We service industrial air filters, and more and more of our depots now make up replacement elements on site. The slow step is gluing the end caps, so I'd like us to build our own two-station hot melt glue dispenser. Each station lays rings of glue into a cap, and the paper pack goes in at the next bench. Caps run from 60 to 300 mm across and weigh up to 5 kg. Changing size mustn't need tools. One turn of a ring should take under 1.5 s, and the machine should deliver at least 350 cm³ of glue a minute. The glue is EVA pellets, run at 150 to 170 °C. I want at least 15 kg in the machine, poured in no higher than 1 m. Caps should be loaded standing, between 700 and 900 mm up.

Depots are cramped. Set up, it gets 2.1 m by 1 m of floor, mains plug aside, and 1.6 m of height. It arrives by van, so keep it under 450 kg in all, and everything has to pass an 800 mm door. There's a 380 V, 50 Hz three-phase socket, 16 A with five poles, and we can draw 4 kW. Shop air is 0.6 MPa. Expect paper dust and strings of glue everywhere.

We'll build about 60 a year, and our own technicians will look after them, so wearing parts should be things they can order anywhere. Operators should read and set temperatures without learning menus. The emergency stop has to kill heat, drives and glue. Nothing may drop when it does, and nothing may restart by itself. Aim for a mid-priced machine: sturdy, no luxury.

---

**What the brief asks in numbers**

1. A turn in under 1.5 s needs more than 40 rpm; I take 54 rpm, or 1.1 s. The heaviest cap puts 49 N on the platter, at worst 150 mm off its axis. Hot parts see 170 °C. I limit glue pressure to 40 bar with a relief valve.

**One melter between two tables**

2. Two gantry tables stand either side of a melter on casters. A melter at each table would add another 2 kW of tank heaters to the 3.18 kW of heat already needed, and break the 4 kW limit. A single frame would put 380 kg into one lift. As separate units, the tables are about 0.65 m wide and the melter 0.4 m. Its plinth ends 85 mm up, 3 mm above the brake pedals of the rear casters, which would rub on a lower one.

3. The tables are welded from 40 x 5 steel tube, with a 10 mm steel top. A 20 mm top would add 45 kg over both tables, most of the mass in hand.

**Turn the cap, not the gun**

4. The cap turns while the gun stands still at the ring's radius. A gun moved in two directions would need a second slide, and would whip its heated hose round on every ring.

5. The 430 x 10 mm steel platter weighs 10.9 kg. With jaws and the heaviest cap its inertia is about 0.4 kg m². Reaching 5.7 rad/s in 0.5 s takes 4.5 N m; the 120 W gearmotor gives 15 N m. The speed controller ramps each start over that half second. In a jam the motor can peak at 20 N m, so the coupling has a hard spider, rated at 21 N m; a softer one is rated at only 17 N m. Two 6205 bearings, 55 mm between centres, see about 134 N from an off-centre cap. A slinger disc overhangs their housing to shed glue.

6. Three jaws slide in the platter, linked to one ring that turns on the hub. Pushing one jaw moves all three, and a thumb screw locks them. Their inner faces close from 224 to 60 mm across, and their steps reach 300 mm. Separate nests for each cap size would need storing and changing.

**Reaching every radius**

7. The slide travels 324 mm. At its right end the outermost of the nozzle's three outlets lies 158 mm past the platter's axis, so it covers every radius up to 150 mm. On that side, except with small caps, only the nozzle's short end passes over the jaws.

8. A toothed belt moves it, 95 mm a turn. At 500 mm/s the motor runs at 316 rpm; a screw of 10 mm lead would need 3,000 rpm, where a stepper has little torque left. The 2 N m motor pulls 2 / 0.0151 = 132 N. Accelerating an estimated 7.4 kg at 5 m/s² takes 37 N.

9. Four grooved rollers run on two hardened 6 mm rods. The load hangs about 90 mm ahead of them: 6.5 N m over 50 mm, shared by two rollers, is 65 N across each. Set screws under the lower pair adjust preload.

10. The gun needs only an upper and a lower height, so the lift is a bought guided air cylinder, 25 mm bore and 100 mm stroke. Its 412 mm² at 0.6 MPa gives 247 N against about 50 N of gun and hose. A threaded sleeve on the through rod sets the lower stop, and a fluted nut, 36 mm across, locks it by hand; a hexagon nut would need a spanner whenever caps pass 224 mm. A motor and screw would set any height at the press of a key, but would need another drive and a brake at each table.

**Shutting off hot glue**

11. Air lifts a hardened needle; a spring closes it. Glue at 40 bar on the 4.96 mm stem pushes with 77 N, and the spring holds with 112 N, so the needle stays shut without air. Open, the spring pushes 140 N against 216 N of air.

12. The needle closes on a separate hard seat, so the nozzle comes off without disturbing the seal. The brass nozzle bar is pulled against the heated aluminium body to keep its outlets hot. The solenoid valve stands 108 mm above the body on two steel pipes, and a glass-filled PPS plate separates gun and lift.

**A tank low enough to fill**

13. Gearmotor, pump, manifold and tank are stacked, so glue falls into the pump and the top stays free for filling at 905 mm. The pump delivers 6 cm³ x 70 rpm = 420 cm³/min. At 40 bar that takes 3.8 N m plus drag; the worm gearmotor gives 30 N m.

14. The tank is cast aluminium with fins on its floor and four 500 W heaters beneath them. A stainless sheet tank would spread the heat poorly. It holds 20.6 litres and stands on stainless spacers. A sheet shield and a fan protect the instruments. Filter mats keep paper dust out of the cabinet's side vents and door louvres. Their plastic frames are taped to the sheet, and the mats pull out for cleaning.

**Controls people can read and replace**

15. Tank, hoses and guns each have a plain temperature controller on the sloping panel; behind the door, the tank's couldn't be read at work. Each table has its own control tray, so one 8 mm supply cable reaches it instead of a bundle of motor and sensor leads. A closed rear skirt shuts the tray in: it has no fan to draw air through a mat, and open vents would let dust in.

16. The hoses arch freely to the guns and carry the guns' wiring. On each table the air supply and the valves' leads are tied to the post nearest the melter; the slide motor's cables hang behind the left post.

17. The stop button drops a contactor that cuts heaters and drives. Air is dumped, check valves hold the lifts, and the needles spring shut. Only the key's start position restores power.

**How 60 machines a year are made**

- Frames and posts: sawn tube and laser-cut plate, welded and powder coated.
- Cabinet, skirts and trays: laser-cut sheet, bent or rolled where needed; the louvred door is punched. No dedicated dies.
- Carriages, slide housings, gun bodies and manifold: milled from aluminium block, with holes reachable from outside.
- Hubs, spindles, shafts, needles and seats: turned; except on the hubs, running and sealing faces are then ground.
- Tank: sand cast upside down. Its wall thickens toward the floor, so it freezes toward the risers there.
- Slide beam: extruded; 120 lengths of 484 mm are only 58 m a year.
- Bought: motors, cylinders, bearings, belts, pump, hoses, heaters, valves and instruments.

**Assembly and service**

1. Weld and coat the frames; fit feet and control trays.
2. Build spindle and gearmotor onto each top plate, then fit plate, chuck and platter.
3. Screw the posts to the top plate. Build each slide on the bench, tension its belt, and bolt it to the posts.
4. Add cylinder, gun, valves and skirts.
5. Fit the melter's door, filter mats and tray, then tank with pump, the pump's gearmotor from the rear, and casters.
6. Add console, panel, gland plate, hoses, rear panel and lid.
7. Wire with the rear panel and rear skirts off, refit them, connect air, heat, purge and set the stops.

For service, the pump's gearmotor slides out at the rear once the gland plate and its cables are moved aside, and the pump follows. Tank heaters unscrew from the rear.

**Check against the brief**

- Floor and height: met; about 1.9 x 0.85 m, and 1.43 m with a lift fully up.
- Mass: met by estimate at 380 kg; weigh the first machine.
- 800 mm door: met, with the units parted.
- Caps: 5 kg, met. 60 to 300 mm fits the chuck, but at its working height the nozzle passes over the jaws with only about 1 mm to spare; to be tested.
- Size change without tools: met for the chuck and for the gun's height. Caps above 224 mm sit 6.5 to 19.5 mm higher, on the jaws' steps, so the lower stop is reset, and its nut is turned by hand; whether it stays tight under the lift's strokes has to be tested.
- Ring time: met at 1.1 s a turn, and at about 1.4 s from rest with the half-second ramp. At full pump flow to one gun, shared by its three outlets, a 300 mm ring gets only about 3 mm² of bead, so heavy beads need more turns.
- Glue flow: 420 cm³/min before pump leakage; to be tested. Melting fresh pellets at 350 cm³/min takes about 1.7 kW, but on a 380 V supply the tank's 230 V heaters give only 1.8 kW of their rated 2 kW. So a steady 350 cm³/min is missed once the melted store runs down: the tank's 9 mm jacket alone loses about the 0.1 kW left, and its bare underside, manifold and pump lose more. It needs stronger heaters, sized to cover these losses, still within 4 kW.
- Glue store: met once melted; 15 kg fills about 16 of 20.6 litres, but loose pellets take more room and need topping up as they melt.
- Heights: met; filling at 905 mm, platter at 798 mm.
- Power: not yet shown; the ratings give about 2.9 kW while heating with the pump blocked and 3.8 kW when running. With every heater on at once the running ratings would add up to 4.1 kW, and losses in motors and power supplies add about 0.3 kW. So a timing relay lets only one table's hose and gun heat at a time, ten seconds each by turns. That takes off 0.59 kW: 4.1 - 0.59 + 0.3 = 3.8 kW. The losses are my guess and only 0.2 kW is in hand, so they must be taken from the makers' data and the peak measured before release. Whether hoses and guns stay hot enough has to be tested.
- Stop: provided for; holding of the lifts to be tested.
- Standard wearing parts: met for bearings, belts, seals and heaters; missed for needle, seat and spring, which are our own. A catalogue hot melt valve module must replace ours, with gun body and nozzle altered to suit and its hold at 40 bar checked.
- Readable temperatures: met; all five controllers are on the panel.
- Glue at 150 to 170 °C: to be tested, above all at the nozzles.
- Supplies: met; a five-pole 16 A plug and air at 0.6 MPa.
- Dust and strings of glue: to be tested. The cabinet's air inlets have filter mats and the tables' rear skirts are closed; the cooling of both has to be measured.
- Price: not costed; parts, hours and the beam's extrusion die have to be priced, and you must tell us what sum counts as mid-priced.

Weak spots I accept or must settle:

- Twenty kilograms of glue need about 6 MJ, so heating takes well over 50 minutes.
- Draining by gravity takes hours, through a hot spout, with the rear panel off. Pumping out the bulk takes about 50 minutes. The drain valve must be worked from outside the closed panel, and its spout shielded from touch. Both are missed: the valve's stem points up behind the panel, with a hose close on each side, so valve, spout and shield have to be laid out afresh, with room for a tool and for a hand clear of the glue.
- Platter and gun are unguarded. Each table must get a guard that stops turntable, slide and lift when opened; a risk assessment must decide its form, and loading will take longer. The model that follows has neither these guards, nor the catalogue valve module, nor the new drain, nor the stronger tank heaters, and can't be released until all four are in.

design.py (build123d, millimetres) builds the pieces and their assembly, and ends with product, the parts list, where each made piece names the folder of its shop programs. Its other words: bodies: what moves as one, the first standing still; joins: how the copies of a body hold; joints: a tree, each at 0 in the pose drawn; stops: copies that meet at the end of a range; loops: pins that close a linkage; couples: gears, screws, belts and cables; springs: their two ends; cables: drawn only; order: each copy with the way it comes from, and how far; show: about six seconds of the product at work; carries: the load of its use; yearly: how many are made in a year; spec: the ratings, loads, sizes and flows of such a product; drives: what moves each axis; tools: tool points with their payload. Part 1 of 5:

FILE: design.py
"""Two-station hot melt glue dispenser for filter end caps: two gantry tables and the melter that feeds them."""

import math
from collections import defaultdict, namedtuple
from contextlib import contextmanager

from build123d import *


X, Y, Z = Vector(1, 0, 0), Vector(0, 1, 0), Vector(0, 0, 1)
ORIGIN = (0, 0, 0)
CUT = Mode.SUBTRACT

# ---------------------------------------------------------------- threads and holes
PITCH = {3: 0.5, 4: 0.7, 5: 0.8, 6: 1, 8: 1.25, 10: 1.5, 12: 1.75, 16: 2}
CLEARANCE = {3: 3.4, 4: 4.5, 5: 5.5, 6: 6.6, 8: 9, 12: 13.5}
COUNTERBORE = {3: 6.5, 4: 8, 5: 10, 6: 11, 8: 15}
SINK = 2.24  # head of ISO 10642, in diameters
TIGHT = 0.01  # of a bearing in its seat
LEAD_IN = 0.5
FUNNEL_L, FUNNEL_ANGLE = 1.5, 30  # the lead-in of a bore that an O-ring is screwed into
SHEET_BREAK, PLATE_BREAK = 0.3, 0.5  # of cut edges that a hand meets: brushed on sheet, milled on plate
RUN_OUT = 3  # pitches of core hole under a blind thread
CLINCH = {3: (4.2, 6.3, 1.5), 4: (5.4, 7.9, 2)}  # self-clinching nuts: hole, body, height
WASHER = (8.4, 21, 4)  # DIN 7349 M8

Holes = namedtuple("Holes", "kind d depth way spots pitch", defaults=[0])


def drilled(d, depth, way, spots):
    return Holes("drill", d, depth, way, spots)


def clear(m, depth, way, spots):
    return Holes("drill", CLEARANCE[m], depth, way, spots)


def clinched(m, depth, way, spots):
    return Holes("drill", CLINCH[m][0], depth, way, spots)


def reamed(d, depth, way, spots):
    return Holes("ream", d, depth, way, spots)


def bored(d, depth, way, spots):
    return Holes("bore", d, depth, way, spots)


def recessed(d, depth, way, spots):
    return Holes("counterbore", d, depth, way, spots)


def sunk(m, way, spots):
    return Holes("countersink", SINK * m, SINK * m / 2, way, spots)


def led_in(d, way, spots):
    return Holes("lead-in", d, LEAD_IN, way, spots)


def funnelled(d, way, spots):
    return Holes("funnel", d, FUNNEL_L, way, spots)


def tapped(m, depth, way, spots, pitch=0):
    return Holes("tap", m, depth, way, spots, pitch or PITCH[m])


def tapped_through(m, depth, way, spots, pitch=0):
    return Holes("tap through", m, depth, way, spots, pitch or PITCH[m])


def core_size(holes):
    return round(holes.d - holes.pitch + 0.001, 1)


def threads_of(table):
    """The tapped holes of a table, as a bought piece lists them."""
    return [thread(False, h.d, spot, Vector(spot) + h.way * h.depth, h.pitch) for h in table if h.pitch for spot in h.spots]


def thread(male, d, start, end, pitch=0):
    return {"male": male, "d": d, "pitch": pitch or PITCH[d], "from": list(start), "to": list(end)}


def level(points, z):
    return [(p[0], p[1], z) for p in points]


def moved(spots, by):
    return [tuple(Vector(spot) + by) for spot in spots]


def corners(dx, dy, x=0, y=0):
    """Four points, dx and dy to each side of x, y."""
    return [(x + i * dx, y + j * dy) for i in (-1, 1) for j in (-1, 1)]


def polar(r, angle, z=0):
    return (r * math.cos(math.radians(angle)), r * math.sin(math.radians(angle)), z)


def facing(spot, way):
    return Plane(spot, z_dir=way).location


# ---------------------------------------------------------------- features, used inside BuildPart
def block(x, y, z, mode=Mode.ADD):
    """A block between limits in x, y and z."""
    with Locations((min(x), min(y), min(z))):
        Box(abs(x[1] - x[0]), abs(y[1] - y[0]), abs(z[1] - z[0]), align=Align.MIN, mode=mode)


def both(size):
    return (-size / 2, size / 2)


def boss(spots, way, d, length, mode=Mode.ADD):
    with Locations(*[facing(spot, way) for spot in spots]):
        Cylinder(d / 2, length, align=(Align.CENTER, Align.CENTER, Align.MIN), mode=mode)


def hexagon(spot, way, flats, length, mode=Mode.ADD):
    with BuildSketch(Plane(spot, z_dir=way)) as outline:
        RegularPolygon(flats / 2, 6, major_radius=False)
    extrude(outline.sketch, length, dir=way, mode=mode)


def pad(plane, width, height, radius, length, mode=Mode.ADD):
    """A round-cornered rectangle about the plane's origin, drawn along its normal."""
    with BuildSketch(plane) as outline:
        RectangleRounded(width, height, radius)
    extrude(outline.sketch, length, dir=plane.z_dir, mode=mode)


def slots(plane, spots, length, width, depth, angle=0, mode=CUT):
    with BuildSketch(plane) as outline:
        with Locations(*spots):
            SlotOverall(length, width, rotation=angle)
    extrude(outline.sketch, depth, dir=plane.z_dir, mode=mode)


def outline_of(points):
    """A face within points (u, v); (u, v, radius) is a rounded corner."""
    with BuildSketch() as outline:
        Polygon(*[p[:2] for p in points], align=None)
        for u, v, radius in [p for p in points if len(p) == 3]:
            fillet(outline.vertices().sort_by_distance((u, v, 0))[0], radius)
    return outline.sketch


def prism(plane, points, length, mode=Mode.ADD):
    extrude(plane * outline_of(points), length, dir=plane.z_dir, mode=mode)


def turned(profile, mode=Mode.ADD):
    """A profile of (diameter, z), revolved about Z."""
    revolve(Plane.XZ * outline_of([(d / 2, z) for d, z in profile]), Axis.Z, mode=mode)


def folded(plane, line, t, length):
    """Sheet of thickness t along a middle line of (u, v); (u, v, inside radius) is a bend."""
    sides = []
    for side in (1, -1):
        for k, point in list(enumerate(line))[::side]:
            here = Vector(point[:2])
            before = (here - Vector(line[k - 1][:2])).normalized() if k else None
            after = (Vector(line[k + 1][:2]) - here).normalized() if k < len(line) - 1 else before
            before = after if before is None else before
            spot = here + Z.cross(before + after) * (side * t / 2 / (1 + before.dot(after)))
            inside = before.cross(after).Z * side > 0
            sides.append((spot.X, spot.Y, *[r if inside else r + t for r in point[2:]]))
    prism(plane, sides, length)


def cut(table):
    """Cuts a table of holes."""
    for h in table:
        if h.kind in ("countersink", "lead-in"):
            mouth = h.d / 2 + (h.depth if h.kind == "lead-in" else 0)
            with Locations(*[facing(spot, h.way) for spot in h.spots]):
                Cone(mouth, max(mouth - 2 * h.depth, 0), min(2 * h.depth, mouth), align=(Align.CENTER, Align.CENTER, Align.MIN), mode=CUT)
            continue
        if h.kind == "funnel":
            with Locations(*[facing(spot, h.way) for spot in h.spots]):
                Cone(h.d / 2 + h.depth * math.tan(math.radians(FUNNEL_ANGLE)), h.d / 2, h.depth, align=(Align.CENTER, Align.CENTER, Align.MIN), mode=CUT)
            continue
        boss(h.spots, h.way, h.d, h.depth, CUT)
        if h.kind == "tap":
            boss(h.spots, h.way, core_size(h), h.depth + RUN_OUT * h.pitch, CUT)


def break_edges(part, spot, size=SHEET_BREAK):
    """Chamfers the cut edges of that side of a sheet on which spot lies, round all its bends. Round holes stay square."""
    faces_at = defaultdict(list)
    for face in part.faces():
        for edge in face.edges():
            faces_at[edge].append(face)
    side, edges = [min(part.faces(), key=lambda f: f.distance_to(spot))], []
    for face in side:
        for wire in [face.outer_wire(), *[w for w in face.inner_wires() if len(w.edges()) > 1]]:
            for edge in wire.edges():
                other = next(f for f in faces_at[edge] if f != face)
                if face.normal_at(edge @ 0.5).get_angle(other.normal_at(edge @ 0.5)) > 45:
                    edges.append(edge)
                elif other not in side:
                    side.append(other)
    chamfer(edges, size)


def across(x):
    """The plane at x in which u is y and v is z."""
    return Plane.YZ.offset(x)


def upright(y):
    """The plane at y in which u is x and v is z; its normal points to the front."""
    return Plane.XZ.offset(-y)


def flat(z, x=0, y=0):
    return Plane((x, y, z))


# ---------------------------------------------------------------- where the three units stand
LEFT_STATION = Location()
RIGHT_STATION = Location((1200, -15, 0), (0, 0, -3))
MELTER = Location((935, -31, 0), (0, 0, -3))

# ---------------------------------------------------------------- table
TABLE_W, TABLE_D, TABLE_TOP, TOP_T = 600, 480, 750, 10
TUBE, TUBE_WALL, TUBE_R = 40, 5, 3
FRAME_TOP = TABLE_TOP - TOP_T
LEG_FOOT, LEG_PLATE_T = 45, 20
LEG_L = FRAME_TOP - LEG_FOOT - LEG_PLATE_T
LONG_RAIL_L, SIDE_RAIL_L = TABLE_W - 2 * TUBE, TABLE_D - 2 * TUBE
RAIL_Z = (392, FRAME_TOP - TUBE / 2)
OPENING_H, OPENING_Z = RAIL_Z[1] - RAIL_Z[0] - TUBE, sum(RAIL_Z) / 2
SKIRT_T, SKIRT_GAP, SKIRT_SET_IN = 3, 1, 1
TAB, TAB_T, TAB_HOLE = 40, 5, 12  # behind the skirts' corners
TOP_SCREW_Y, TRAY_SCREW_X = 125, 190
SKIRT_EARTH = (-190, -60)  # the rear skirt is the lid of the control box, closed against paper dust
START_AT, PENDANT, PENDANT_AT, PENDANT_MAGNET = (-140, 100), (64, 110, 26), (-50, 50), (32, 6)  # on each table's right side
SUPPLY_D, SADDLE_T, SADDLE_SCREWS = 8, 1, [(-14, 0), (14, 0)]  # the station's cable is clamped under the rear rail
FOOT_D, FOOT_H, FOOT_STUD = 80, 24, 16  # M16 levelling foot
GAUGE_W, GAUGE_H, GAUGE_AT = 16, 13, (220, 78)  # sets the nozzle's height over the cap

LEG_PLATE_HOLES = [tapped_through(FOOT_STUD, LEG_PLATE_T, -Z, [(0, 0, LEG_PLATE_T)])]
LONG_RAIL_HOLES = [tapped_through(5, TUBE_WALL, -Y, [(x, TUBE / 2, 0) for x in (-TRAY_SCREW_X, TRAY_SCREW_X)]),
                   tapped_through(5, TUBE_WALL, Z, level(SADDLE_SCREWS, -TUBE / 2))]
SIDE_RAIL_HOLES = [tapped_through(5, TUBE_WALL, -Z, [(x, 0, TUBE / 2) for x in (-TOP_SCREW_Y, TOP_SCREW_Y)])]
TAB_HOLES = [tapped_through(5, TAB_T, -Z, [(TAB_HOLE, TAB_HOLE, TAB_T)])]

# ---------------------------------------------------------------- gantry
POST_W, POST_D, POST_Y, POST_L, POST_CAP_T = 60, 40, 420, 338, 5
POST_FOOT_L, POST_FOOT_W, POST_FOOT_T, POST_FOOT_SCREWS = 200, 60, 12, (25, 110)
POST_FOOT_X = (POST_FOOT_L - POST_W) / 2  # middle of the foot bar, from the post's
POST_Z = TABLE_TOP + POST_FOOT_T
BEAM_Z, PULLEY_Y, PULLEY_X, PULLEY_SPAN = 1072, 389, 26, 560
SLIDE_BOLTS = corners(12, 9, 10)  # x, z from the drive pulley
LIFT_VALVE_SCREWS = [(-16, 0), (16, 0)]
TIE_WRAP_Z, TIE_WRAP_W, TIE_WRAP_T, BUNDLE = 1005, 4.8, 1.2, (36, 6)

POST_BOLTS = [(PULLEY_X + x - POST_W / 2, -POST_D / 2, BEAM_Z + z - POST_Z) for x, z in SLIDE_BOLTS]
POST_HOLES = [drilled(7, TUBE_WALL, Y, POST_BOLTS), drilled(12, TUBE_WALL, -Y, moved(POST_BOLTS, Y * POST_D))]  # the screws' heads pass the rear wall and bear on the front one
POST_CAP_HOLES = [tapped_through(4, POST_CAP_T, -Z, level(LIFT_VALVE_SCREWS, POST_CAP_T))]
POST_FOOT_SPOTS = [(x + POST_W - POST_FOOT_L / 2, 0, POST_FOOT_T) for x in POST_FOOT_SCREWS]
POST_FOOT_HOLES = [clear(8, POST_FOOT_T, -Z, POST_FOOT_SPOTS), sunk(8, -Z, POST_FOOT_SPOTS), drilled(12, POST_FOOT_T, -Z, [(-POST_FOOT_X, 0, POST_FOOT_T)])]

# ---------------------------------------------------------------- turntable
AXIS_X, AXIS_Y = 360, 220
BEARING_BORE, BEARING_D, BEARING_W = 25, 52, 15  # ball bearing 6205
HOUSING_D, HOUSING_FLANGE_D, HOUSING_FLANGE_T, HOUSING_UP, HOUSING_DOWN, HOUSING_BORE = 66, 104, 12, 12, 58, 46
HOUSING_BOLTS = [polar(43, a)[:2] for a in range(0, 360, 90)]
SPINDLE_Z, BEARING_SPAN = FRAME_TOP + HOUSING_UP, HOUSING_UP + HOUSING_DOWN
COLLAR_D, COLLAR_T, SPINDLE_UP, SPINDLE_THREAD_END, SPINDLE_DOWN, DRIVE_D, LOCKNUT_H = 31, 7, 36, 82, 112, 15, 9
SPINDLE_SEAT_L = BEARING_SPAN - 2.5  # the thread runs out inside the lower bearing, so that the nut has travel to set it
HUB_KEY, DRIVE_KEY = (8, 7, 20, 4), (5, 5, 20, 3)  # DIN 6885: width, height, length, depth in the shaft
HUB_KEY_Z, DRIVE_KEY_Z = 22, -99
SLINGER_D, SLINGER_T = 70, 3
HUB_Z = SPINDLE_Z + COLLAR_T + SLINGER_T
PLATTER_D, PLATTER_T, PLATTER_TOP, PILOT_D, PILOT_H = 430, 10, 798, 40, 3
PLATTER_Z = PLATTER_TOP - PLATTER_T
HUB_H, HUB_JOURNAL, HUB_NECK, HUB_FLANGE_D, HUB_FLANGE_T = PLATTER_Z - HUB_Z, 50, 58, 82, 9
JAW_ANGLES = (0, 120, 240)
PLATTER_SCREWS = [polar(32, a + 60)[:2] for a in JAW_ANGLES]
PILLAR_D, PILLAR_L, PILLARS = 20, 134, corners(62, 62)
MOTOR_PLATE, MOTOR_PLATE_T = 156, 8
GUARD_T, GUARD_GAP, GUARD_Z, GUARD_SCREW_Y = 1.5, 8, (-6, MOTOR_PLATE_T + PILLAR_L - 2), 35  # two halves close the coupling in
MOTOR_PLATE_Z = FRAME_TOP - PILLAR_L - MOTOR_PLATE_T
GEARMOTOR_OFFSET = 18
GEARMOTOR_BOLTS = corners(36.8, 36.8, GEARMOTOR_OFFSET)  # 90 frame: four on a 104 circle
COUPLING_D, COUPLING_L, COUPLING_Z, COUPLING_FLAT = 40, 55, 611, (5, 14)
SENSOR_SCREWS = [(-7, 0), (7, 0)]
TURN_SWITCH = (3, -33)  # it counts turns by a flat on the coupling's lower hub

TOP_SCREWS = level(corners(TABLE_W / 2 - TUBE / 2, TOP_SCREW_Y, TABLE_W / 2, TABLE_D / 2), TOP_T)
TOP_PILLARS = moved(level(PILLARS, TOP_T), Vector(AXIS_X, AXIS_Y))
TOP_FEET = [(x, POST_Y + POST_FOOT_W / 2, TOP_T) for s in POST_FOOT_SCREWS for x in (POST_W + s, TABLE_W - POST_W - s)]
TOP_PLATE_HOLES = [clear(5, TOP_T, -Z, TOP_SCREWS), sunk(5, -Z, TOP_SCREWS), clear(8, TOP_T, -Z, TOP_PILLARS), sunk(8, -Z, TOP_PILLARS),
                   tapped_through(8, TOP_T, -Z, TOP_FEET + moved(level(HOUSING_BOLTS, TOP_T), Vector(AXIS_X, AXIS_Y)))]
HOUSING_HOLES = [clear(8, HOUSING_FLANGE_T, -Z, level(HOUSING_BOLTS, 0))]
SPINDLE_HOLES = [tapped(8, 18, -Z, [(0, 0, SPINDLE_UP)])]
HUB_HOLES = [tapped_through(6, HUB_FLANGE_T, -Z, level(PLATTER_SCREWS, HUB_H))]
PILLAR_HOLES = [tapped(8, 16, Z, [ORIGIN]), tapped(8, 16, -Z, [(0, 0, PILLAR_L)])]
GUARD_SCREWS = {s: [(s * MOTOR_PLATE / 2, y, MOTOR_PLATE_T / 2) for y in (-GUARD_SCREW_Y, GUARD_SCREW_Y)] for s in (-1, 1)}
MOTOR_PLATE_HOLES = [tapped_through(3, MOTOR_PLATE_T, -Z, moved(level(SENSOR_SCREWS, MOTOR_PLATE_T), Vector(TURN_SWITCH))), *[tapped(4, 8, X * -s, spots) for s, spots in GUARD_SCREWS.items()]]
GEARMOTOR_HOLES = [tapped(8, 16, -Z, level(GEARMOTOR_BOLTS, 0))]
PLATTER_HOLES = [clear(6, PLATTER_T, -Z, level(PLATTER_SCREWS, PLATTER_T)), sunk(6, -Z, level(PLATTER_SCREWS, PLATTER_T)),
                 clear(8, PLATTER_T, -Z, [(0, 0, PLATTER_T)]), sunk(8, -Z, [(0, 0, PLATTER_T)])]

# Chuck: the jaws' inner faces close from 224 to 60 across, and their steps take caps up to 300.
# One jaw is pushed by hand, and a ring on the hub moves the other two with it by links.
JAW_AT, JAW_RANGE = 108, (30, 112)
JAW_W, JAW_STEP, JAW_RISE, JAW_STEPS, JAW_FOOT_H, JAW_SEAT = 18, 18, 6.5, 4, 10, 5
JAW_L = JAW_STEP * (JAW_STEPS + 1)
JAW_SCREWS = [(1.5 * JAW_STEP, 0), (3.5 * JAW_STEP, 0)]
SLOT_W, SLIDE_FROM, SLIDE_W, SLIDE_PIN, SLIDE_PLAY, SLIDE_LIFT = 12, 13, 24, 45, 0.2, 0.6
LOCK_X, JAW_NUT_L, JAW_NUT_FLANGE, THUMB_D, THUMB_H, THUMB_COLLAR, THUMB_L = 83, 18, 6, 20, 22, (10, 14), 20
SLIDE_TO = LOCK_X - JAW_NUT_L / 2 - SLIDE_PLAY  # the nut lies against its end
SLOT_R = (JAW_RANGE[0] + SLIDE_FROM, JAW_RANGE[1] + LOCK_X + JAW_NUT_L / 2)
RING_T, RING_D, RING_ARM, RING_ARM_W = 11, 80, 70, 20
LINK_L, LINK_W, LINK_T, PIN_D, PIN_L = 105, 18, 4, 8, 5
SLIDE_Z = HUB_Z + RING_T + PIN_L
SLIDE_H, SLIDE_FLANGE = PLATTER_TOP - SLIDE_Z, PLATTER_Z - SLIDE_Z - SLIDE_LIFT
JAW_NUT_H = JAW_NUT_FLANGE + PLATTER_T - SLIDE_LIFT


def ring_angle(jaw):
    """Angle from a slot to the ring's arm, when the jaw's inner face is at this radius."""
    r = jaw + SLIDE_PIN
    return math.degrees(math.acos((r * r + RING_ARM**2 - LINK_L**2) / (2 * r * RING_ARM)))


JAW_HOLES = [clear(5, JAW_STEPS * JAW_RISE, -Z, level(JAW_SCREWS, JAW_STEPS * JAW_RISE)),
             recessed(COUNTERBORE[5], JAW_STEPS * JAW_RISE - JAW_SEAT, -Z, level(JAW_SCREWS, JAW_STEPS * JAW_RISE)), clear(5, JAW_FOOT_H, -Z, [(LOCK_X, 0, JAW_FOOT_H)])]
JAW_SLIDE_HOLES = [tapped(5, 10, -Z, level(JAW_SCREWS, SLIDE_H)), tapped(6, 11, Z, [(SLIDE_PIN, 0, 0)])]
JAW_NUT_HOLES = [tapped_through(5, JAW_NUT_H, Z, [ORIGIN])]
RING_HOLES = [tapped_through(6, RING_T, -Z, [polar(RING_ARM, a, RING_T) for a in JAW_ANGLES])]
LINK_EYES = [(0, 0, LINK_T), (LINK_L, 0, LINK_T)]
LINK_HOLES = [reamed(PIN_D, LINK_T, -Z, LINK_EYES), led_in(PIN_D, -Z, LINK_EYES)]
RING_LEAD_IN, PILOT_LEAD_IN = [led_in(HUB_JOURNAL, -Z, [(0, 0, RING_T)])], [led_in(PILOT_D, Z, [ORIGIN])]

# ---------------------------------------------------------------- slide; y and z count from the pulleys' middle
END_X, END_Y, END_H = (-30, 38), (-29, POST_Y - PULLEY_Y), 60
POCKET_W, POCKET_H, POCKET_R, POCKET_END = 40, 32, 6.5, -20
SHAFT_D, SHAFT_BEARING_D, SHAFT_BEARING_W, SHAFT_BEARING_RIM, SHAFT_BEARING_SEAT = 10, 22, 6, 1.5, 22.5  # F6900
BEARING_PLUG, CLIP_GROOVE = (25.5, 5.5), (9.6, 1.1)  # flush plugs close the bearings' recesses; DIN 471 clip
SHAFT_SHOULDER, SHAFT_COLLAR, SHAFT_END, SHAFT_TIP, SHAFT_FLAT, SHAFT_FLAT_L, END_PLAY = SHAFT_BEARING_SEAT + SHAFT_BEARING_RIM, (13, 3), 28, (8, 63), 0.5, 10, 0.2
BEAM, BEAM_L = 50, PULLEY_SPAN - 2 * END_X[1]
BEAM_Y = (END_Y[1] - BEAM, END_Y[1])
ROD_D, ROD_Y, ROD_SEAT = 6, -3, 8
TIE_Y, TIE_Z, TIE_SEAT = 17, 21, 4.5  # screws into the beam's ports
PULLEY_TEETH, PULLEY_D, BELT_W, BELT_D = 19, 29.1, 25, 34  # HTD 5M, 95 mm a turn
BUFFER_T = 3
MOTOR, MOTOR_PILOT, MOTOR_BOLTS, MOTOR_L, ENCODER_L = 57, 38.1, corners(23.57, 23.57), 76, 29  # NEMA 23
BELL_H, BELL_BORE, BELL_WINDOW, BELL_RIB, BELL_SIDE_RIB = 60, MOTOR_PILOT + 0.1, (10, 53), 22, 10
KEY_ANGLE = 23  # turned so, the coupling's two clamp screws face a window
CARRIAGE_L, CARRIAGE_H, CARRIAGE_Y, CARRIAGE_SLOT, CARRIAGE_SLOT_Y = 132, 116, (-51, -9), 54, -21
CAP_T, CAP_Y, CAP_NOTCH, CAP_SCREWS = 11, (-52, 5), 58, [(-36, -30), (-36, 30)]
ROLLER_X, ROLLER_Z, ROLLER_D, ROLLER_W, ROLLER_SHIM = 53, 39, 24, 11, 0.5  # LFR50/8 on a 6 mm rod; a shim keeps its outer ring off the carriage
ROLLER_SEAT, PRELOAD_Y, PRELOAD_L = 9, -15, 12  # a set screw from below pushes each lower roller's bolt toward the rod
SPARE_TAPS, SPARE_BORES = corners(60, 50) + [(-50, 30), (50, 30)], [(-17, -45), (17, -45)]
# Each end of the belt has a clamp of eight teeth. The right one is fixed; the left one is on a block that a jack screw draws 5 each way, reached through the right cap
CLAMP_L, CLAMP_H, CLAMP_T, CLAMP_X, CLAMP_SCREWS, CLAMP_SEAT, BELT_T = 40, 40, 4, 30, [(0, -15.5), (0, 15.5)], 5, (BELT_D - PULLEY_D) / 2
TENSION_X, TENSION_TRAVEL, TENSION_LUG, TENSION_PLAY, JACK_Y, JACK_SEAT = -22, 5, (20, 12, 12), 0.2, -27.5, 10
KEY_HOLE_D = 4  # through the carriage, behind the cylinder, a key reaches the left clamp's screws
HOME_SWITCH = (32, 22)  # from the beam's left end; it senses the head of the upper left roller's bolt
SLIDE_ENDS = (PULLEY_X + END_X[1] + BUFFER_T + CARRIAGE_L / 2 + CAP_T, PULLEY_X + PULLEY_SPAN - END_X[1] - BUFFER_T - CARRIAGE_L / 2 - CAP_T)

TIE_SPOTS = [(END_X[0], TIE_Y, z) for z in (-TIE_Z, TIE_Z)]
END_HOUSING_HOLES = [bored(SHAFT_BEARING_D - TIGHT, END_H, -Z, [(0, 0, END_H / 2)]), tapped(4, 12, -Z, level(MOTOR_BOLTS, END_H / 2)),
                     *[recessed(BEARING_PLUG[0], END_H / 2 - SHAFT_BEARING_SEAT, Z * -s, [(0, 0, s * END_H / 2)]) for s in (1, -1)],
                     *[led_in(SHAFT_BEARING_D, Z * -s, [(0, 0, s * SHAFT_BEARING_SEAT)]) for s in (1, -1)],
                     drilled(ROD_D + 0.1, ROD_SEAT, -X, [(END_X[1], ROD_Y, z) for z in both(BEAM)]),
                     clear(4, 36, X, TIE_SPOTS), clear(4, 36, -X, moved(TIE_SPOTS, X * (END_X[1] - END_X[0]))), recessed(COUNTERBORE[4], TIE_SEAT, X, TIE_SPOTS),
                     tapped_through(6, END_Y[1] - POCKET_W / 2 + 2, -Y, [(x, END_Y[1], z) for x, z in SLIDE_BOLTS])]
BEAM_OUTLINE = [(BEAM_Y[0], 20.5), (-9, 20.5), (-9, -20.5), (BEAM_Y[0], -20.5), (BEAM_Y[0], -25), (5, -25), (5, -21), (10, -21), (10, -25), (BEAM_Y[1], -25),
                (BEAM_Y[1], 25), (10, 25), (10, 21), (5, 21), (5, 25), (BEAM_Y[0], 25)]
BEAM_HOLLOW = (32, 33, 11)  # width, height, y
BEAM_PORTS = [tapped(4, 14, X * s, [(x, TIE_Y, z) for z in (-TIE_Z, TIE_Z)]) for x, s in ((0, 1), (BEAM_L, -1))]
BEAM_HOLES = [*BEAM_PORTS, tapped_through(3, (BEAM - BEAM_HOLLOW[1]) / 2, -Z, [(HOME_SWITCH[0] + x, HOME_SWITCH[1], BEAM / 2) for x, _ in SENSOR_SCREWS])]
BELL_HOLES = [clear(4, 14, -Z, level(MOTOR_BOLTS, BELL_H)), clear(4, 14, Z, level(MOTOR_BOLTS, 0)), led_in(BELL_BORE, -Z, [(0, 0, BELL_H)])]
PULLEY_HOLES = [tapped_through(4, (PULLEY_D - SHAFT_D) / 2 + 0.5, -X, [(PULLEY_D / 2, 0, 0)])]
PAD_HOLES = [clear(4, CLAMP_T, -Z, level(CLAMP_SCREWS, CLAMP_T))]
TENSION_HOLES = [tapped_through(5, TENSION_LUG[0], -X, [(TENSION_LUG[0], 0, JACK_Y - CARRIAGE_SLOT_Y)])]
CLAMP_HOLES = [tapped_through(4, BELT_T + CLAMP_T, Z, level(CLAMP_SCREWS, -BELT_T))]

# ---------------------------------------------------------------- lift: guided cylinder of 25 bore and 100 stroke
CYLINDER_W, CYLINDER_D, CYLINDER_H, CYLINDER_Z, STROKE = 93, 42, 140, 1046, 100
CYLINDER_Y = PULLEY_Y + CARRIAGE_Y[0] - CYLINDER_D / 2
CYLINDER_BOLTS = corners(17, 22, 0, 37)
CYLINDER_PORTS = [(32, -CYLINDER_D / 2, z) for z in (CYLINDER_H - 16, 12)]
GUIDE_D, GUIDE_X, LIFT_ROD_D, LIFT_ROD_L = 16, 32, 10, 383
TOOL_PLATE, TOOL_BOLTS = (90, 38, 10), corners(39, 13)
SLEEVE_D, SLEEVE_L, SLEEVE_THREAD, CUSHION_T = 20, 120, 24, 3  # screwed down its rod, the sleeve shortens the stroke
SLEEVE_NUT = (36, 20)  # diameter and height; it locks the sleeve by hand
BRACKET_W, BRACKET_T, BRACKET_Y, BRACKET_NOSE, INSULATOR = 92, 12, (-47, -22, 20), 40, (36, 30, 6)  # the insulator, of PPS for 220 C

AIR_M, AIR_THREAD = 8, 10  # air ports are M8 x 1
CYLINDER_HOLES = [tapped(AIR_M, AIR_THREAD, Y, CYLINDER_PORTS, 1)]
TOOL_PLATE_HOLES = [tapped_through(6, TOOL_PLATE[2], -Z, level(TOOL_BOLTS, 0))]
SLEEVE_HOLES = [drilled(10.5, SLEEVE_L - SLEEVE_THREAD, Z, [ORIGIN]), tapped_through(LIFT_ROD_D, SLEEVE_THREAD, -Z, [(0, 0, SLEEVE_L)])]
CARRIAGE_T = CARRIAGE_Y[1] - CARRIAGE_Y[0]
CLAMP_SPOTS = [(CLAMP_X, CARRIAGE_Y[0], z) for _, z in CLAMP_SCREWS]
ROLLER_SPOTS, SPARE_SPOTS = ([(x, CARRIAGE_Y[0], z) for x, z in spots] for spots in ([(-ROLLER_X, -ROLLER_Z), (ROLLER_X, -ROLLER_Z)], SPARE_BORES))
CARRIAGE_HOLES = [tapped(5, 14, Y, [(x, CARRIAGE_Y[0], CYLINDER_Z + z - BEAM_Z) for x, z in CYLINDER_BOLTS]),
                  tapped(4, 8, Y, [(x, CARRIAGE_Y[0], z) for x, z in SPARE_TAPS]), clear(5, CARRIAGE_T, Y, SPARE_SPOTS), recessed(COUNTERBORE[5], 6, Y, SPARE_SPOTS),
                  clear(8, CARRIAGE_T, Y, ROLLER_SPOTS), recessed(COUNTERBORE[8], ROLLER_SEAT, Y, ROLLER_SPOTS),
                  clear(4, CARRIAGE_SLOT_Y - CARRIAGE_Y[0], Y, CLAMP_SPOTS), recessed(COUNTERBORE[4], CLAMP_SEAT, Y, CLAMP_SPOTS),
                  drilled(KEY_HOLE_D, CARRIAGE_SLOT_Y - CARRIAGE_Y[0], Y, moved(CLAMP_SPOTS, X * (TENSION_X - CLAMP_X))),
                  tapped(8, 16, -Y, [(x, CARRIAGE_Y[1], ROLLER_Z) for x in (-ROLLER_X, ROLLER_X)]),
                  tapped_through(5, CARRIAGE_H / 2 - ROLLER_Z - 3.5, Z, [(x, PRELOAD_Y, -CARRIAGE_H / 2) for x in (-ROLLER_X, ROLLER_X)]),
                  *[tapped(4, 11, X * -s, [(s * CARRIAGE_L / 2, y, z) for y, z in CAP_SCREWS]) for s in (-1, 1)]]
# Grooves in front of the tension block, for its lug and its screws' heads: width, depth, z, and x of the round ends' centres
TENSION_GROOVES = [(TENSION_LUG[1], TENSION_LUG[2] + 0.5, 0, TENSION_X - TENSION_TRAVEL, TENSION_X + TENSION_LUG[0] + TENSION_TRAVEL),
                   *[(COUNTERBORE[4], 4.5, z, TENSION_X - TENSION_TRAVEL, TENSION_X + TENSION_TRAVEL) for _, z in CLAMP_SCREWS]]
JACK_SPOT = [(CARRIAGE_L / 2, JACK_Y, 0)]
JACK_HOLES = [drilled(6, CARRIAGE_L / 2 - TENSION_GROOVES[0][4] - 4, -X, JACK_SPOT), recessed(COUNTERBORE[5], JACK_SEAT, -X, JACK_SPOT)]
CAP_HOLES = [clear(4, CAP_T, -Z, level(CAP_SCREWS, CAP_T)), recessed(COUNTERBORE[4], 4.5, -Z, level(CAP_SCREWS, CAP_T)), drilled(6, CAP_T, -Z, [(JACK_Y, 0, CAP_T)])]

# ---------------------------------------------------------------- gun; z counts from the valve module's foot, y from the body's face
GUN_Y, GUN_W, GUN_D, GUN_Z, GUN_BEVEL = 240, 66, 60, (-10, 80), (15, 12)
PORT_Y, PORT_Z, PORT_M, PORT_PITCH, PORT_THREAD, GLUE_Z, AIR_Z, AIR_Y = 32, 45, 14, 1.5, 16.5, 11, 43.5, 10
GLUE_BAR = 40  # the relief valve's setting
GUN_BOLTS = [(-10, 44), (10, 44)]
WIRING, WIRING_AT = (46, 32, 10), (31, 16)  # the pocket under the cover, with heaters and sensor
HEATERS, HEATER_D, HEATER_L, GUN_SENSOR, GUN_CUT_OUT, GUN_EARTH, LEAD = [(46, 8), (46, 24)], 8, 48, (30, 25), (20, 9), (35, 5), (-27.5, 15)
FERRULE_D, FERRULE_Z, COVER_EARTH = 7, (53, 76), (12, 22)
SPOT_FACE, SPOT_FACE_Z = (24, 10), 67  # a flat in the bevel, open to the side, on which the ferrule's hole starts
COVER, COVER_Z, COVER_SCREWS = (58, 76, 5), 29, [(PORT_Y, -5), (PORT_Y, 61)]
MODULE_W, MODULE_D, MODULE_H = 30, 28, 56
NEEDLE_Y, MODULE_SCREWS, MODULE_BAND = -MODULE_D / 2, [(-9, 26), (9, 26)], (10, 1)
STEM_D, CHAMBER, PISTON_BORE, PISTON_FLOOR, PISTON_Z, NEEDLE_LIFT = 5, (8, 18), 22, 42, 45.5, 1.5
SEAT_D, SEAT_OUTSIDE, SEAT_H, SEAT_TIGHT = 4, 10, 6, 0.03  # a hard seat, pressed into a bore that is made in one set-up with the stem's guide
PISTON_H, PISTON_CUP, PISTON_RING_Z, STEM_RINGS, RING_SEAT = MODULE_H - NEEDLE_LIFT - PISTON_Z, 4.5, 2.4, (21.5, 35), 1.2
AIR_CAP_H, AIR_BOSS_D, AIR_CAP_SCREWS, SPRING_POCKET, CAP_RING_SEAT = 14, 14, corners(11, 10, 0, NEEDLE_Y), (17, 12), (25, 0.75)
# The spring, with closed and ground ends, gives 112 N shut and 140 N open: more than the 77 N of the glue on the whole stem, and less than the 216 N of the air
SPRING_D, SPRING_WIRE, SPRING_L, SPRING_FREE, SPRING_COILS = 16.2, 2.2, PISTON_CUP + NEEDLE_LIFT + SPRING_POCKET[1], 24, 4
BAR_X, BAR_Y, BAR_H, LIP_T = (-30, 77), (AXIS_Y - GUN_Y, 0), 26, 8  # the outlets lie in the plane of the turntable's axis
BAR_SCREWS, LIP_SCREWS = [(-10, -8), (10, -8)], [(-22, -20), (15, -20), (29, -17), (43, -20), (57, -17), (71, -20)]
DRAW_SCREWS = [(-18, -5), (26, -5)]  # they draw the brass bar against the heated body
GALLERY_Z, GALLERY_W, GALLERY_DEPTH, OUTLETS, OUTLET_W, OUTLET_DEPTH = -11, 4, 3, (22, 36, 50), 3, 0.8  # behind the lip
BACK_SCREWS, BACK_SEAT = [(x, -4.5) for x in (-26, 17, 43, 64)], 4  # from behind, they close the lip above the gallery
FITTING_H, PIPE_D, PIPE_SEAT, GUN_VALVE_Z = 12, 6, 7, 188
PIPE_L = GUN_VALVE_Z - GUN_Z[1] - 2 * (FITTING_H - PIPE_SEAT)
GUN_DROP = TOOL_PLATE[2] + BRACKET_T + INSULATOR[2] + GUN_Z[1]  # from the top of the tool plate to the module's foot

GUN_LEFT, WIRING_FLOOR = -GUN_W / 2, WIRING[2] - GUN_W / 2
SPOT_FACE_AT = (LEAD[0] - (SPOT_FACE[0] - SPOT_FACE[1]) / 2, LEAD[1])
GUN_BODY_HOLES = [tapped(6, 15, -Z, level(GUN_BOLTS, GUN_Z[1])), tapped(AIR_M, AIR_THREAD, -Z, [(0, AIR_Y, GUN_Z[1])], 1), drilled(4, GUN_Z[1] - AIR_Z + 1.5, -Z, [(0, AIR_Y, GUN_Z[1])]),
                  recessed(FERRULE_D, SPOT_FACE_Z - WIRING_AT[1] - WIRING[1] / 2 + 2, -Z, [(*LEAD, SPOT_FACE_Z)]),
                  tapped(8, 10, Z, [(0, PORT_Y, GUN_Z[0])], 1), drilled(6, PORT_Z - GUN_Z[0], Z, [(0, PORT_Y, GUN_Z[0])]),
                  drilled(4, PORT_Y, Y, [(0, 0, GLUE_Z)]), drilled(2.5, AIR_Y, Y, [(0, 0, AIR_Z)]), recessed(7.2, RING_SEAT, Y, [(0, 0, GLUE_Z), (0, 0, AIR_Z)]),
                  tapped(4, 10, Y, [(x, 0, z) for x, z in MODULE_SCREWS]), *[clear(4, GUN_D / 2 + 1, way, [(x, y, z) for x, z in DRAW_SCREWS]) for y, way in ((0, Y), (GUN_D, -Y))],
                  drilled(8, GUN_W, X, [(GUN_LEFT, PORT_Y, PORT_Z)]), *[tapped(PORT_M, PORT_THREAD, X * -s, [(s * GUN_W / 2, PORT_Y, PORT_Z)], PORT_PITCH) for s in (-1, 1)],
                  drilled(HEATER_D + 0.1, HEATER_L, X, [(WIRING_FLOOR, *p) for p in HEATERS]), drilled(4.1, 15, X, [(WIRING_FLOOR, *GUN_SENSOR)]),
                  tapped(4, 9.5, X, [(WIRING_FLOOR, *GUN_CUT_OUT), (WIRING_FLOOR, *GUN_EARTH)]), tapped(3, 7, X, [(GUN_LEFT, *p) for p in COVER_SCREWS])]
COVER_HOLES = [clear(3, COVER[2], Z, level(COVER_SCREWS, 0)), sunk(3, Z, level(COVER_SCREWS, 0)), tapped_through(3, COVER[2], Z, [(*COVER_EARTH, 0)])]
NEEDLE_TOP, NEEDLE_SEAT = [(0, NEEDLE_Y, MODULE_H)], [(0, NEEDLE_Y, 0)]
MODULE_SPOTS = [(x, -MODULE_D, z) for x, z in MODULE_SCREWS]
MODULE_HOLES = [bored(PISTON_BORE, MODULE_H - PISTON_FLOOR, -Z, NEEDLE_TOP), recessed(*CAP_RING_SEAT, -Z, NEEDLE_TOP), tapped(3, 8, -Z, level(AIR_CAP_SCREWS, MODULE_H)),
                led_in(PISTON_BORE, -Z, level(NEEDLE_TOP, MODULE_H - CAP_RING_SEAT[1])), drilled(STEM_D - 1, MODULE_H - PISTON_FLOOR + 3, -Z, NEEDLE_TOP), led_in(STEM_D, -Z, level(NEEDLE_TOP, PISTON_FLOOR)),
                reamed(STEM_D, PISTON_FLOOR + 2, Z, NEEDLE_SEAT), recessed(*CHAMBER, Z, NEEDLE_SEAT), bored(SEAT_OUTSIDE, SEAT_H, Z, NEEDLE_SEAT), led_in(SEAT_OUTSIDE, Z, NEEDLE_SEAT), tapped(3, 9, Z, level(BAR_SCREWS, 0)),
                drilled(4, -NEEDLE_Y - 2, -Y, [(0, 0, GLUE_Z)]), drilled(2.5, -NEEDLE_Y - 7, -Y, [(0, 0, AIR_Z)]),
                clear(4, MODULE_D, Y, MODULE_SPOTS), drilled(2.5, -NEEDLE_Y - 2, Y, [(0, -MODULE_D, MODULE_SCREWS[0][1] + 1)])]
AIR_CAP_TOP = GUN_Z[1] - MODULE_H
AIR_CAP_HOLES = [tapped_through(AIR_M, AIR_CAP_TOP - SPRING_POCKET[1], -Z, [(0, NEEDLE_Y, AIR_CAP_TOP)], 1), clear(3, AIR_CAP_H, Z, level(AIR_CAP_SCREWS, 0)),
                 recessed(6, 4, -Z, level(AIR_CAP_SCREWS, AIR_CAP_H)), recessed(*SPRING_POCKET, Z, NEEDLE_SEAT)]
BACK_SPOTS = [(x, BAR_Y[1], z) for x, z in BACK_SCREWS]
BAR_HOLES = [drilled(3, 2 - GALLERY_Z, -Z, NEEDLE_SEAT), recessed(7.2, RING_SEAT, -Z, NEEDLE_SEAT), clear(3, BAR_Y[1] - BAR_Y[0], Y, [(x, BAR_Y[0], z) for x, z in BACK_SCREWS]), recessed(6, BACK_SEAT, -Y, BACK_SPOTS),
             clear(3, BAR_H, Z, level(BAR_SCREWS, -BAR_H)), recessed(6, 3.5, Z, level(BAR_SCREWS, -BAR_H)), tapped(4, 11.5, -Y, [(x, BAR_Y[1], z) for x, z in DRAW_SCREWS]),
             drilled(2.5, NEEDLE_Y - BAR_Y[0], Y, [(0, BAR_Y[0], GALLERY_Z)]), tapped(3, 8.5, Y, [(x, BAR_Y[0], z) for x, z in LIP_SCREWS])]
LIP_HOLES = [clear(3, LIP_T, -Z, level(LIP_SCREWS, LIP_T)), recessed(6, 3, -Z, level(LIP_SCREWS, LIP_T)), tapped(3, 4.8, Z, level(BACK_SCREWS, 0))]
GUN_SPOTS = [(x, GUN_Y + y - CYLINDER_Y) for x, y in GUN_BOLTS]
BRACKET_HOLES = [clear(6, BRACKET_T, Z, level(TOOL_BOLTS + GUN_SPOTS, 0)), recessed(10.5, 5, Z, level(TOOL_BOLTS, 0))]
INSULATOR_HOLES = [clear(6, INSULATOR[2], -Z, [(x, 0, INSULATOR[2]) for x, _ in GUN_BOLTS])]
GUN_VALVE_Y = (NEEDLE_Y + AIR_Y) / 2
GUN_VALVE_HOLES = [tapped(AIR_M, AIR_THREAD, Z, [(0, y - GUN_VALVE_Y, 0) for y in (NEEDLE_Y, AIR_Y)], 1), tapped(AIR_M, AIR_THREAD, -Z, [(0, 0, 26)], 1)]
TAIL_D, TAIL_STRAIGHT, TAIL_BENT, TAIL_SHORT, CUFF_D, CUFF_L, HOSE_D = 10, 48, 32, 30, 36, 100, 30
TUBE_PITCH, TUBE_TIE_D, TUBE_TIE = 7, 2, (-7, 15, 4)  # air tubes and leads lie side by side in a tie: its two bends, and its radius

# ---------------------------------------------------------------- control trays; a module is width, height, depth
TRAY_T, EAR = 4, 6
PAN_W, PAN_D, PAN_T, PAN_FLANGE = LONG_RAIL_L - 4, 98, 2, 34  # a station's tray is a pan, which shuts its controls in against the rear rails, legs and skirt
ENTRY, ENTRY_CUT, ENTRY_Z, ENTRY_PITCH, ENTRY_SCREWS = (206, 28, 10), (170, 16), 62, 15, [(-95, 0), (95, 0)]  # cables come in through the pan's bottom wall
ENTRY_CABLES = {"pendant": 5, "start": 4, "turntable": 6, "turn switch": 3, "gun valve": 3, "supply": SUPPLY_D, "reeds": 3, "lift valve": 4, "home switch": 3, "encoder": 5, "slide motor": 5}
RAIL_W, RAIL_BASE, RAIL_H, RAIL_T, RAIL_END, RAIL_GRIP, RAIL_BARB = 35, 27, 7.5, 1, 7, 2, 0.6  # top-hat rail EN 60715
RAILS = {"Short mounting rail": 200, "Long mounting rail": 300}
ON_RAILS = {"PLC": (110, 90, 66), "Terminal block": (130, 45, 50), "Interface relay": (16, 78, 66), "Main breaker": (54, 80, 75), "Contactor": (45, 75, 90), "Changeover relay": (22, 85, 66),
            "Control terminals": (170, 60, 60), "Power terminals": (270, 60, 60)}
MODULES = {"Power supply": (160, 98, 30), "Stepper driver": (112, 76, 34), "Speed controller": (90, 60, 70), "Inverter": (85, 140, 112), "Heater relay": (58, 44, 28), **ON_RAILS}
STATION_ROWS, MELTER_ROWS = (85, -25), (550, 450, 355, 272)
STATION_RAILS = [("Long mounting rail", -60, STATION_ROWS[1])]
STATION_MODULES = [("Power supply", -140, STATION_ROWS[0]), ("Speed controller", 15, STATION_ROWS[0]), ("Stepper driver", 160, STATION_ROWS[0]),
                   ("Terminal block", -130, STATION_ROWS[1]), ("Interface relay", -50, STATION_ROWS[1]), ("PLC", 22, STATION_ROWS[1])]
MELTER_RAILS = [("Short mounting rail", -55, MELTER_ROWS[0]), ("Short mounting rail", -55, MELTER_ROWS[1]), ("Long mounting rail", 0, MELTER_ROWS[2])]
MELTER_MODULES = [("Main breaker", -113, MELTER_ROWS[0]), ("Contactor", -53, MELTER_ROWS[0]), ("Changeover relay", 5, MELTER_ROWS[0]), ("Inverter", 102, 525),
                  ("Control terminals", -55, MELTER_ROWS[1]), ("Power terminals", 0, MELTER_ROWS[2]),
                  *[("Heater relay", x, MELTER_ROWS[3]) for x in (-105, -15, 75)], *[("Heater relay", -105, z) for z in (210, 148)]]
BOARD, BOARD_AT, BOARD_SCREWS, BOARD_LIFT = (80, 50, 1.6), (170, STATION_ROWS[1]), corners(36, 21), 8
BOARD_PLUGS = {"supply": (-21, 16), "inputs": (-21, -16), "lift valve": (23, 16), "gun valve": (23, -16)}
STUD_L, STATION_EARTH, MELTER_EARTH = 10, (-225, -100), (-146, 402)
FRAME_EARTH = (TABLE_W - 2 * TUBE, TABLE_D - TUBE + 16, RAIL_Z[0] + TUBE / 2)


def ears(name, x=0, y=0):
    """The two screws of a rail, or of a module that needs no rail."""
    reach = RAILS[name] / 2 - RAIL_END if name in RAILS else MODULES[name][0] / 2 + EAR
    return [] if name in ON_RAILS else [(x - reach, y), (x + reach, y)]


def entry_x(name):
    return ENTRY_PITCH * (list(ENTRY_CABLES).index(name) - len(ENTRY_CABLES) // 2)


TRAY_SCREWS = corners(TRAY_SCREW_X, (RAIL_Z[1] - RAIL_Z[0]) / 2)
UNDER_PAN = Plane((0, -OPENING_H / 2 - PAN_T, ENTRY_Z), X, -Y)
STATION_TRAY_HOLES = [tapped_through(4, PAN_T, -Z, level([p for m in STATION_RAILS + STATION_MODULES for p in ears(*m)], 0)),
                      tapped_through(3, PAN_T, -Z, moved(level(BOARD_SCREWS, 0), Vector(BOARD_AT))), tapped_through(4, PAN_T, Y, moved(level(ENTRY_SCREWS, 0), UNDER_PAN.origin))]

# ---------------------------------------------------------------- melter cabinet; x counts from its middle, y from its front
CABINET_W, CABINET_D, CABINET_R, CABINET_T, CABINET_TOP = 390, 465, 35, 2, 905
BASE_Z, BASE_T, PLINTH_Z, PLINTH_ARCH = 93, 12, 85, 7  # the plinth clears the casters' brake pedals by 3
FLOOR_Z = BASE_Z + BASE_T
SEAM_Z, SEAM_GAP, CREASE_Z, SLOPE, TOP_R, TOP_SKIRT_Z = 610, 1.5, 712, 30, 30, 850  # the console's upper side edges are welded square
REAR_Y, REAR_FLANGE = CABINET_D - CABINET_T, 22
CASTERS = corners(150, 168, 0, 232)
DOOR_W, DOOR_H, DOOR_Z, DOOR_T, DOOR_DEPTH, DOOR_GAP, HINGE_IN = 275, 400, 360, 1.5, 22, 2, 11
LOUVRE, LOUVRES = (70, 10, 4), [(x, z - DOOR_Z) for x in (-60, 60) for z in range(204, 265, 20)]
LATCH_AT, LATCH_SLOT, LOCK_Z, LOCK_D = (91, -2), (20, 72), 133, 19
LUG, KEEPER, LATCH_PLAY, HINGE_PLAY = (24, 20, 6), (22, 50), 0.5, 0.8  # behind the door
LOCK_CAM, LOCK_CAM_Y, LOCK_SLOT, LOCK_SLOT_X = (36, 14, 2), 15, (36, 5), 8  # the lock's cam rises into the door's lower flange

VENT, VENTS = (64, 8), [(y, z) for y in range(70, 251, 30) for z in (275, 365)]
MAT_T, SIDE_MAT, SIDE_MAT_AT, DOOR_MAT, DOOR_MAT_AT = 3, (206, 170), (160, 320), (206, 84), (0, 234 - DOOR_Z)  # filter mats in taped-on frames, over vents and louvres
PULL, PULL_AT = (50, 104), (205, 482)
DECK_T, DECK_Y, DECK_GAP, DECK_WINDOW, DECK_SCREWS = 6, 184, 350, (190, 80, 85), corners(125, 30, 0, 105)  # where console and cabinet meet
PANEL, PANEL_T, PANEL_S, PANEL_DEPTH, PANEL_GAP, LEDGE, LEDGE_T = 306, 1.5, 198, 10, 1, 15, 4
PANEL_SCREWS = corners(100, 146) + corners(146, 100)
INSTRUMENT_CUT, SWITCH_CUT, LAMP_CUT, INSTRUMENT_L = 45, 22.5, 16.5, 60  # DIN 43700 and IEC 60947 cut-outs
CONTROLLERS, TIMER = [*[(-103, s) for s in range(-110, 101, 70)], (-21, 30)], (92, -54)  # the last controller is the tank's
SELECTORS, KEY_SWITCH, STOP_BUTTON, LAMP = [(-2, 84), (-2, -58), (86, 2)], (78, -104), (120, -104), (120, 0)
KEYPAD, KEYPAD_AT, KEYPAD_SCREWS = (56, 84), (94, 76), corners(35, 48, 94, 76)
FILLER, FILLER_Y = (258, 72), 383  # its edge overhangs the chute all round
LID_W, LID_T, LID_FRONT, LID_BACK, LID_TAB, LID_OPEN = 272, 3, 89, 5, (60, 20), 110  # from the hinges' axis; the tab stands out over the ridge for a finger
PIVOT_Y, PIVOT_UP, PIVOT_D, PIVOT_LEAF, PIVOT_X, PIVOT_SCREWS = 429, 5, 9, (14, 34, 2), (130, 144.2), (-14, -27)  # two friction hinges, each with a half on the lid and one beside it
SHIELD_W, SHIELD_T, SHIELD_Y, SHIELD_DEPTH = 384, 1.5, (152, 172, 330), 79  # it parts the instruments and their cool air from the tank
REAR_SCREWS = [(x, z) for x in both(CABINET_W - 28) for z in (125, 290, 330, 575, 645, 815)]
REAR_SEAM_Z, HOSE_NOTCH = 308, CUFF_D + 4  # the rear panel comes off over the hoses' cuffs, which fill its two notches, and the gland plate stays
GLAND_X, MAINS_Z, STATION_Z, HOSE_LEAD_Z, GLAND_M, REGULATOR_AT, DUMP_AT = 152, 215, 160, 270, 20, (-140, 700), (-50, 700)
GLANDS = [(x, z) for x in (-GLAND_X, GLAND_X) for z in (STATION_Z, MAINS_Z, HOSE_LEAD_Z)]
FAN, FAN_T, FAN_AT, FAN_SLOT, FAN_SLOT_PITCH = 120, 25, (105, 780), 7, 11  # draws air from the side vents past tank and instruments
FAN_SCREWS = corners(52.5, 52.5, *FAN_AT)
BASE_EARTH, CONSOLE_EARTH, PANEL_EARTH, DOOR_EARTH, REAR_EARTH, GLAND_EARTH = (-140, 110), (-150, 105), (-40, -125), (-110, 60), (135, 440), (128, 243)

# ---------------------------------------------------------------- melter inside
TANK_Y, TANK_Z, TANK_H, TANK_FLOOR, TANK_WALL, TANK_MOUTH, TANK_R = 320, 345, 360, 30, 13, (300, 226), 20  # holds 20 kg of glue
DRAFT, CORE_DRAFT = 1, 1.5  # the wall thickens from the rim to the floor, so that the casting freezes toward its risers
TANK_RIM, TANK_RIM_R, TANK_RIM_T, FINS, FIN = (336, 262), 38, 12, (-110, -66, 22, 66, 110), (160, 14, 25)
TANK_BOLTS, COVER_BOLTS = corners(95, 96), corners(110, 122)
TANK_HEATERS, TANK_HEATER_D, TANK_HEATER_L, TANK_HEATER_M, TANK_SENSOR_X = (76, 116), 16, 180, 20, 45  # all screw in from the rear
SPACER_D, SPACER_WALL, SPACER_H, STAND_W, STAND_D, STAND_T, STAND_FOOT = 18, 4, 20, 230, 236, 6, 27  # stainless spacers keep the heat from the stands
STAND_H = TANK_Z - SPACER_H - FLOOR_Z
STAND_SCREWS, STAND_GAP, STAND_NOTCH = corners(STAND_W / 2 + 18, 50), 164, (100, 18)  # the relief valve comes out through the notch
TANK_COVER_T, BLANKET_T, CHUTE, CHUTE_T, CHUTE_GAP = 1.5, 15, (268, 81), 1.5, 2
CHUTE_H = CABINET_TOP - CABINET_T - CHUTE_GAP - TANK_Z - TANK_H - TANK_COVER_T
PUMP_Y, PUMP, PUMP_BOLTS, PUMP_PORT_X, INLET_D, OUTLET_D = 25, (84, 45), corners(33, 33), 22, 20, 8
MANIFOLD_W, MANIFOLD_Y, MANIFOLD_H, MANIFOLD_BOLTS = 140, (-50, 75), 40, corners(58, 32)
BORE_Z, HOSE_X, CROSS_Y, FILTER_L, CARTRIDGE_M = 23, 52, 52, 60, 16
RELIEF_BORE, RELIEF_SEAL, RELIEF_L = 10, (60, 76), 73  # past the inlet the valve's nose seals by an O-ring, between these depths, and it ends 3 short of the step
DRAIN_AT = (-15, MANIFOLD_Y[1], 10)
DRAIN_D, DRAIN_L, DRAIN_NOTCH = 12, 65, 20  # the drain valve's spout passes a notch in the rear panel, and ends over a pail behind the cabinet
# The gearmotor slides in from the rear under the pump, finds its line by the coupling, and is then screwed down through wide holes
PUMP_DRIVE_H, PUMP_DRIVE_BOLTS, PUMP_DRIVE_HOLE, WORM_OFFSET, MOTOR_BOX_X, PUMP_SHAFT_L = 95, corners(76, 38), 14, 40, (26, 86), 23
OLDHAM_D, OLDHAM_HUB, OLDHAM_DISC, OLDHAM_TENON, OLDHAM_Z, OLDHAM_PLAY = 45, 22, 12, (10, 4.5), 202, 0.5
MELTER_TRAY_W, MELTER_TRAY_Y, MELTER_TRAY_FLANGE, TRAY_NOTCH = 320, 150, 24, (-32, 112, 245)
MELTER_TRAY_SCREWS = [(x, MELTER_TRAY_Y + 16) for x in (-145, 145)]

DECK_Z = SEAM_Z - DECK_T
BASE_HOLES = [tapped_through(12, BASE_T, -Z, level(CASTERS, BASE_T)), tapped_through(8, BASE_T, -Z, moved(level(PUMP_DRIVE_BOLTS, BASE_T), Y * (TANK_Y + PUMP_Y))),
              clear(6, BASE_T, -Z, moved(level(STAND_SCREWS, BASE_T), Y * TANK_Y)), clear(4, BASE_T, -Z, level(MELTER_TRAY_SCREWS, BASE_T))]
DECK_HOLES = [tapped_through(5, DECK_T, -Z, level(DECK_SCREWS, DECK_T)), clear(4, DECK_T, -Z, level(MELTER_TRAY_SCREWS, DECK_T))]
LUG_HOLES = [tapped_through(6, LUG[2], -Z, [(0, HINGE_IN, LUG[2])])]
LEDGE_HOLES = [tapped_through(4, LEDGE_T, -Z, level(PANEL_SCREWS, LEDGE_T))]
PANEL_HOLES = [clinched(3, PANEL_T, -Z, level(KEYPAD_SCREWS, PANEL_T))]
SHELL_HOLES = [clinched(4, CABINET_T, -Y, [(x, REAR_Y, z) for x, z in REAR_SCREWS if z < SEAM_Z])]
CONSOLE_HOLES = [clinched(4, CABINET_T, -Y, [(x, REAR_Y, z) for x, z in REAR_SCREWS if z > SEAM_Z])]
AIR_UNIT_SCREWS = [(-28, 15), (28, 15)]
REAR_UNIT_SCREWS = [(x + u, z + v) for x, z in (REGULATOR_AT, DUMP_AT) for u, v in AIR_UNIT_SCREWS]
REAR_PANEL_HOLES = [clinched(4, CABINET_T, -Z, level(REAR_UNIT_SCREWS, CABINET_T))]
LID_SCREWS, TOP_PIVOT_SCREWS = ([(s * x, y) for s in (-1, 1) for y in PIVOT_SCREWS] for x in PIVOT_X)
LID_HOLES = [tapped_through(3, LID_T, -Z, level(LID_SCREWS, LID_T))]
CONSOLE_TOP_HOLES = [clinched(3, CABINET_T, -Z, moved(level(TOP_PIVOT_SCREWS, CABINET_TOP), Y * PIVOT_Y))]
STAND_HOLES = [tapped_through(6, STAND_T, Z, level(STAND_SCREWS[:2], 0)), drilled(9.5, STAND_T, -Z, level(TANK_BOLTS[:2], STAND_H))]
MELTER_TRAY_HOLES = [tapped_through(4, TRAY_T, Y, [(x, MELTER_TRAY_Y, z) for m in MELTER_RAILS + MELTER_MODULES for x, z in ears(*m)]),
                     tapped_through(4, TRAY_T, Z, level(MELTER_TRAY_SCREWS, FLOOR_Z)), tapped_through(4, TRAY_T, -Z, level(MELTER_TRAY_SCREWS, DECK_Z))]
LEAN = math.tan(math.radians(DRAFT))
TANK_BACK = TANK_MOUTH[1] / 2 + TANK_WALL - (TANK_H - TANK_FLOOR / 2) * LEAN + 1  # just clear of the cast face, at the heaters' height
HEATER_SPOTS, SENSOR_SPOTS, TANK_EARTH = ([(x, TANK_BACK, TANK_FLOOR / 2) for x in xs] for xs in ([s * x for s in (-1, 1) for x in TANK_HEATERS], both(2 * TANK_SENSOR_X), [0]))
TANK_UNDERSIDE_HOLES = [tapped(8, 17, Z, level(TANK_BOLTS, 0) + moved(level(MANIFOLD_BOLTS, 0), Y * PUMP_Y)), drilled(INLET_D, TANK_FLOOR, Z, [(-PUMP_PORT_X, PUMP_Y, 0)])]
TANK_JIG_HOLES = [tapped(5, 8, -Z, level(COVER_BOLTS, TANK_H)),
                  drilled(TANK_HEATER_D + 0.1, TANK_HEATER_L + 3, -Y, HEATER_SPOTS), tapped(TANK_HEATER_M, 25, -Y, HEATER_SPOTS, 1.5),
                  tapped(6, 14, -Y, SENSOR_SPOTS), tapped(4, 11, -Y, TANK_EARTH)]
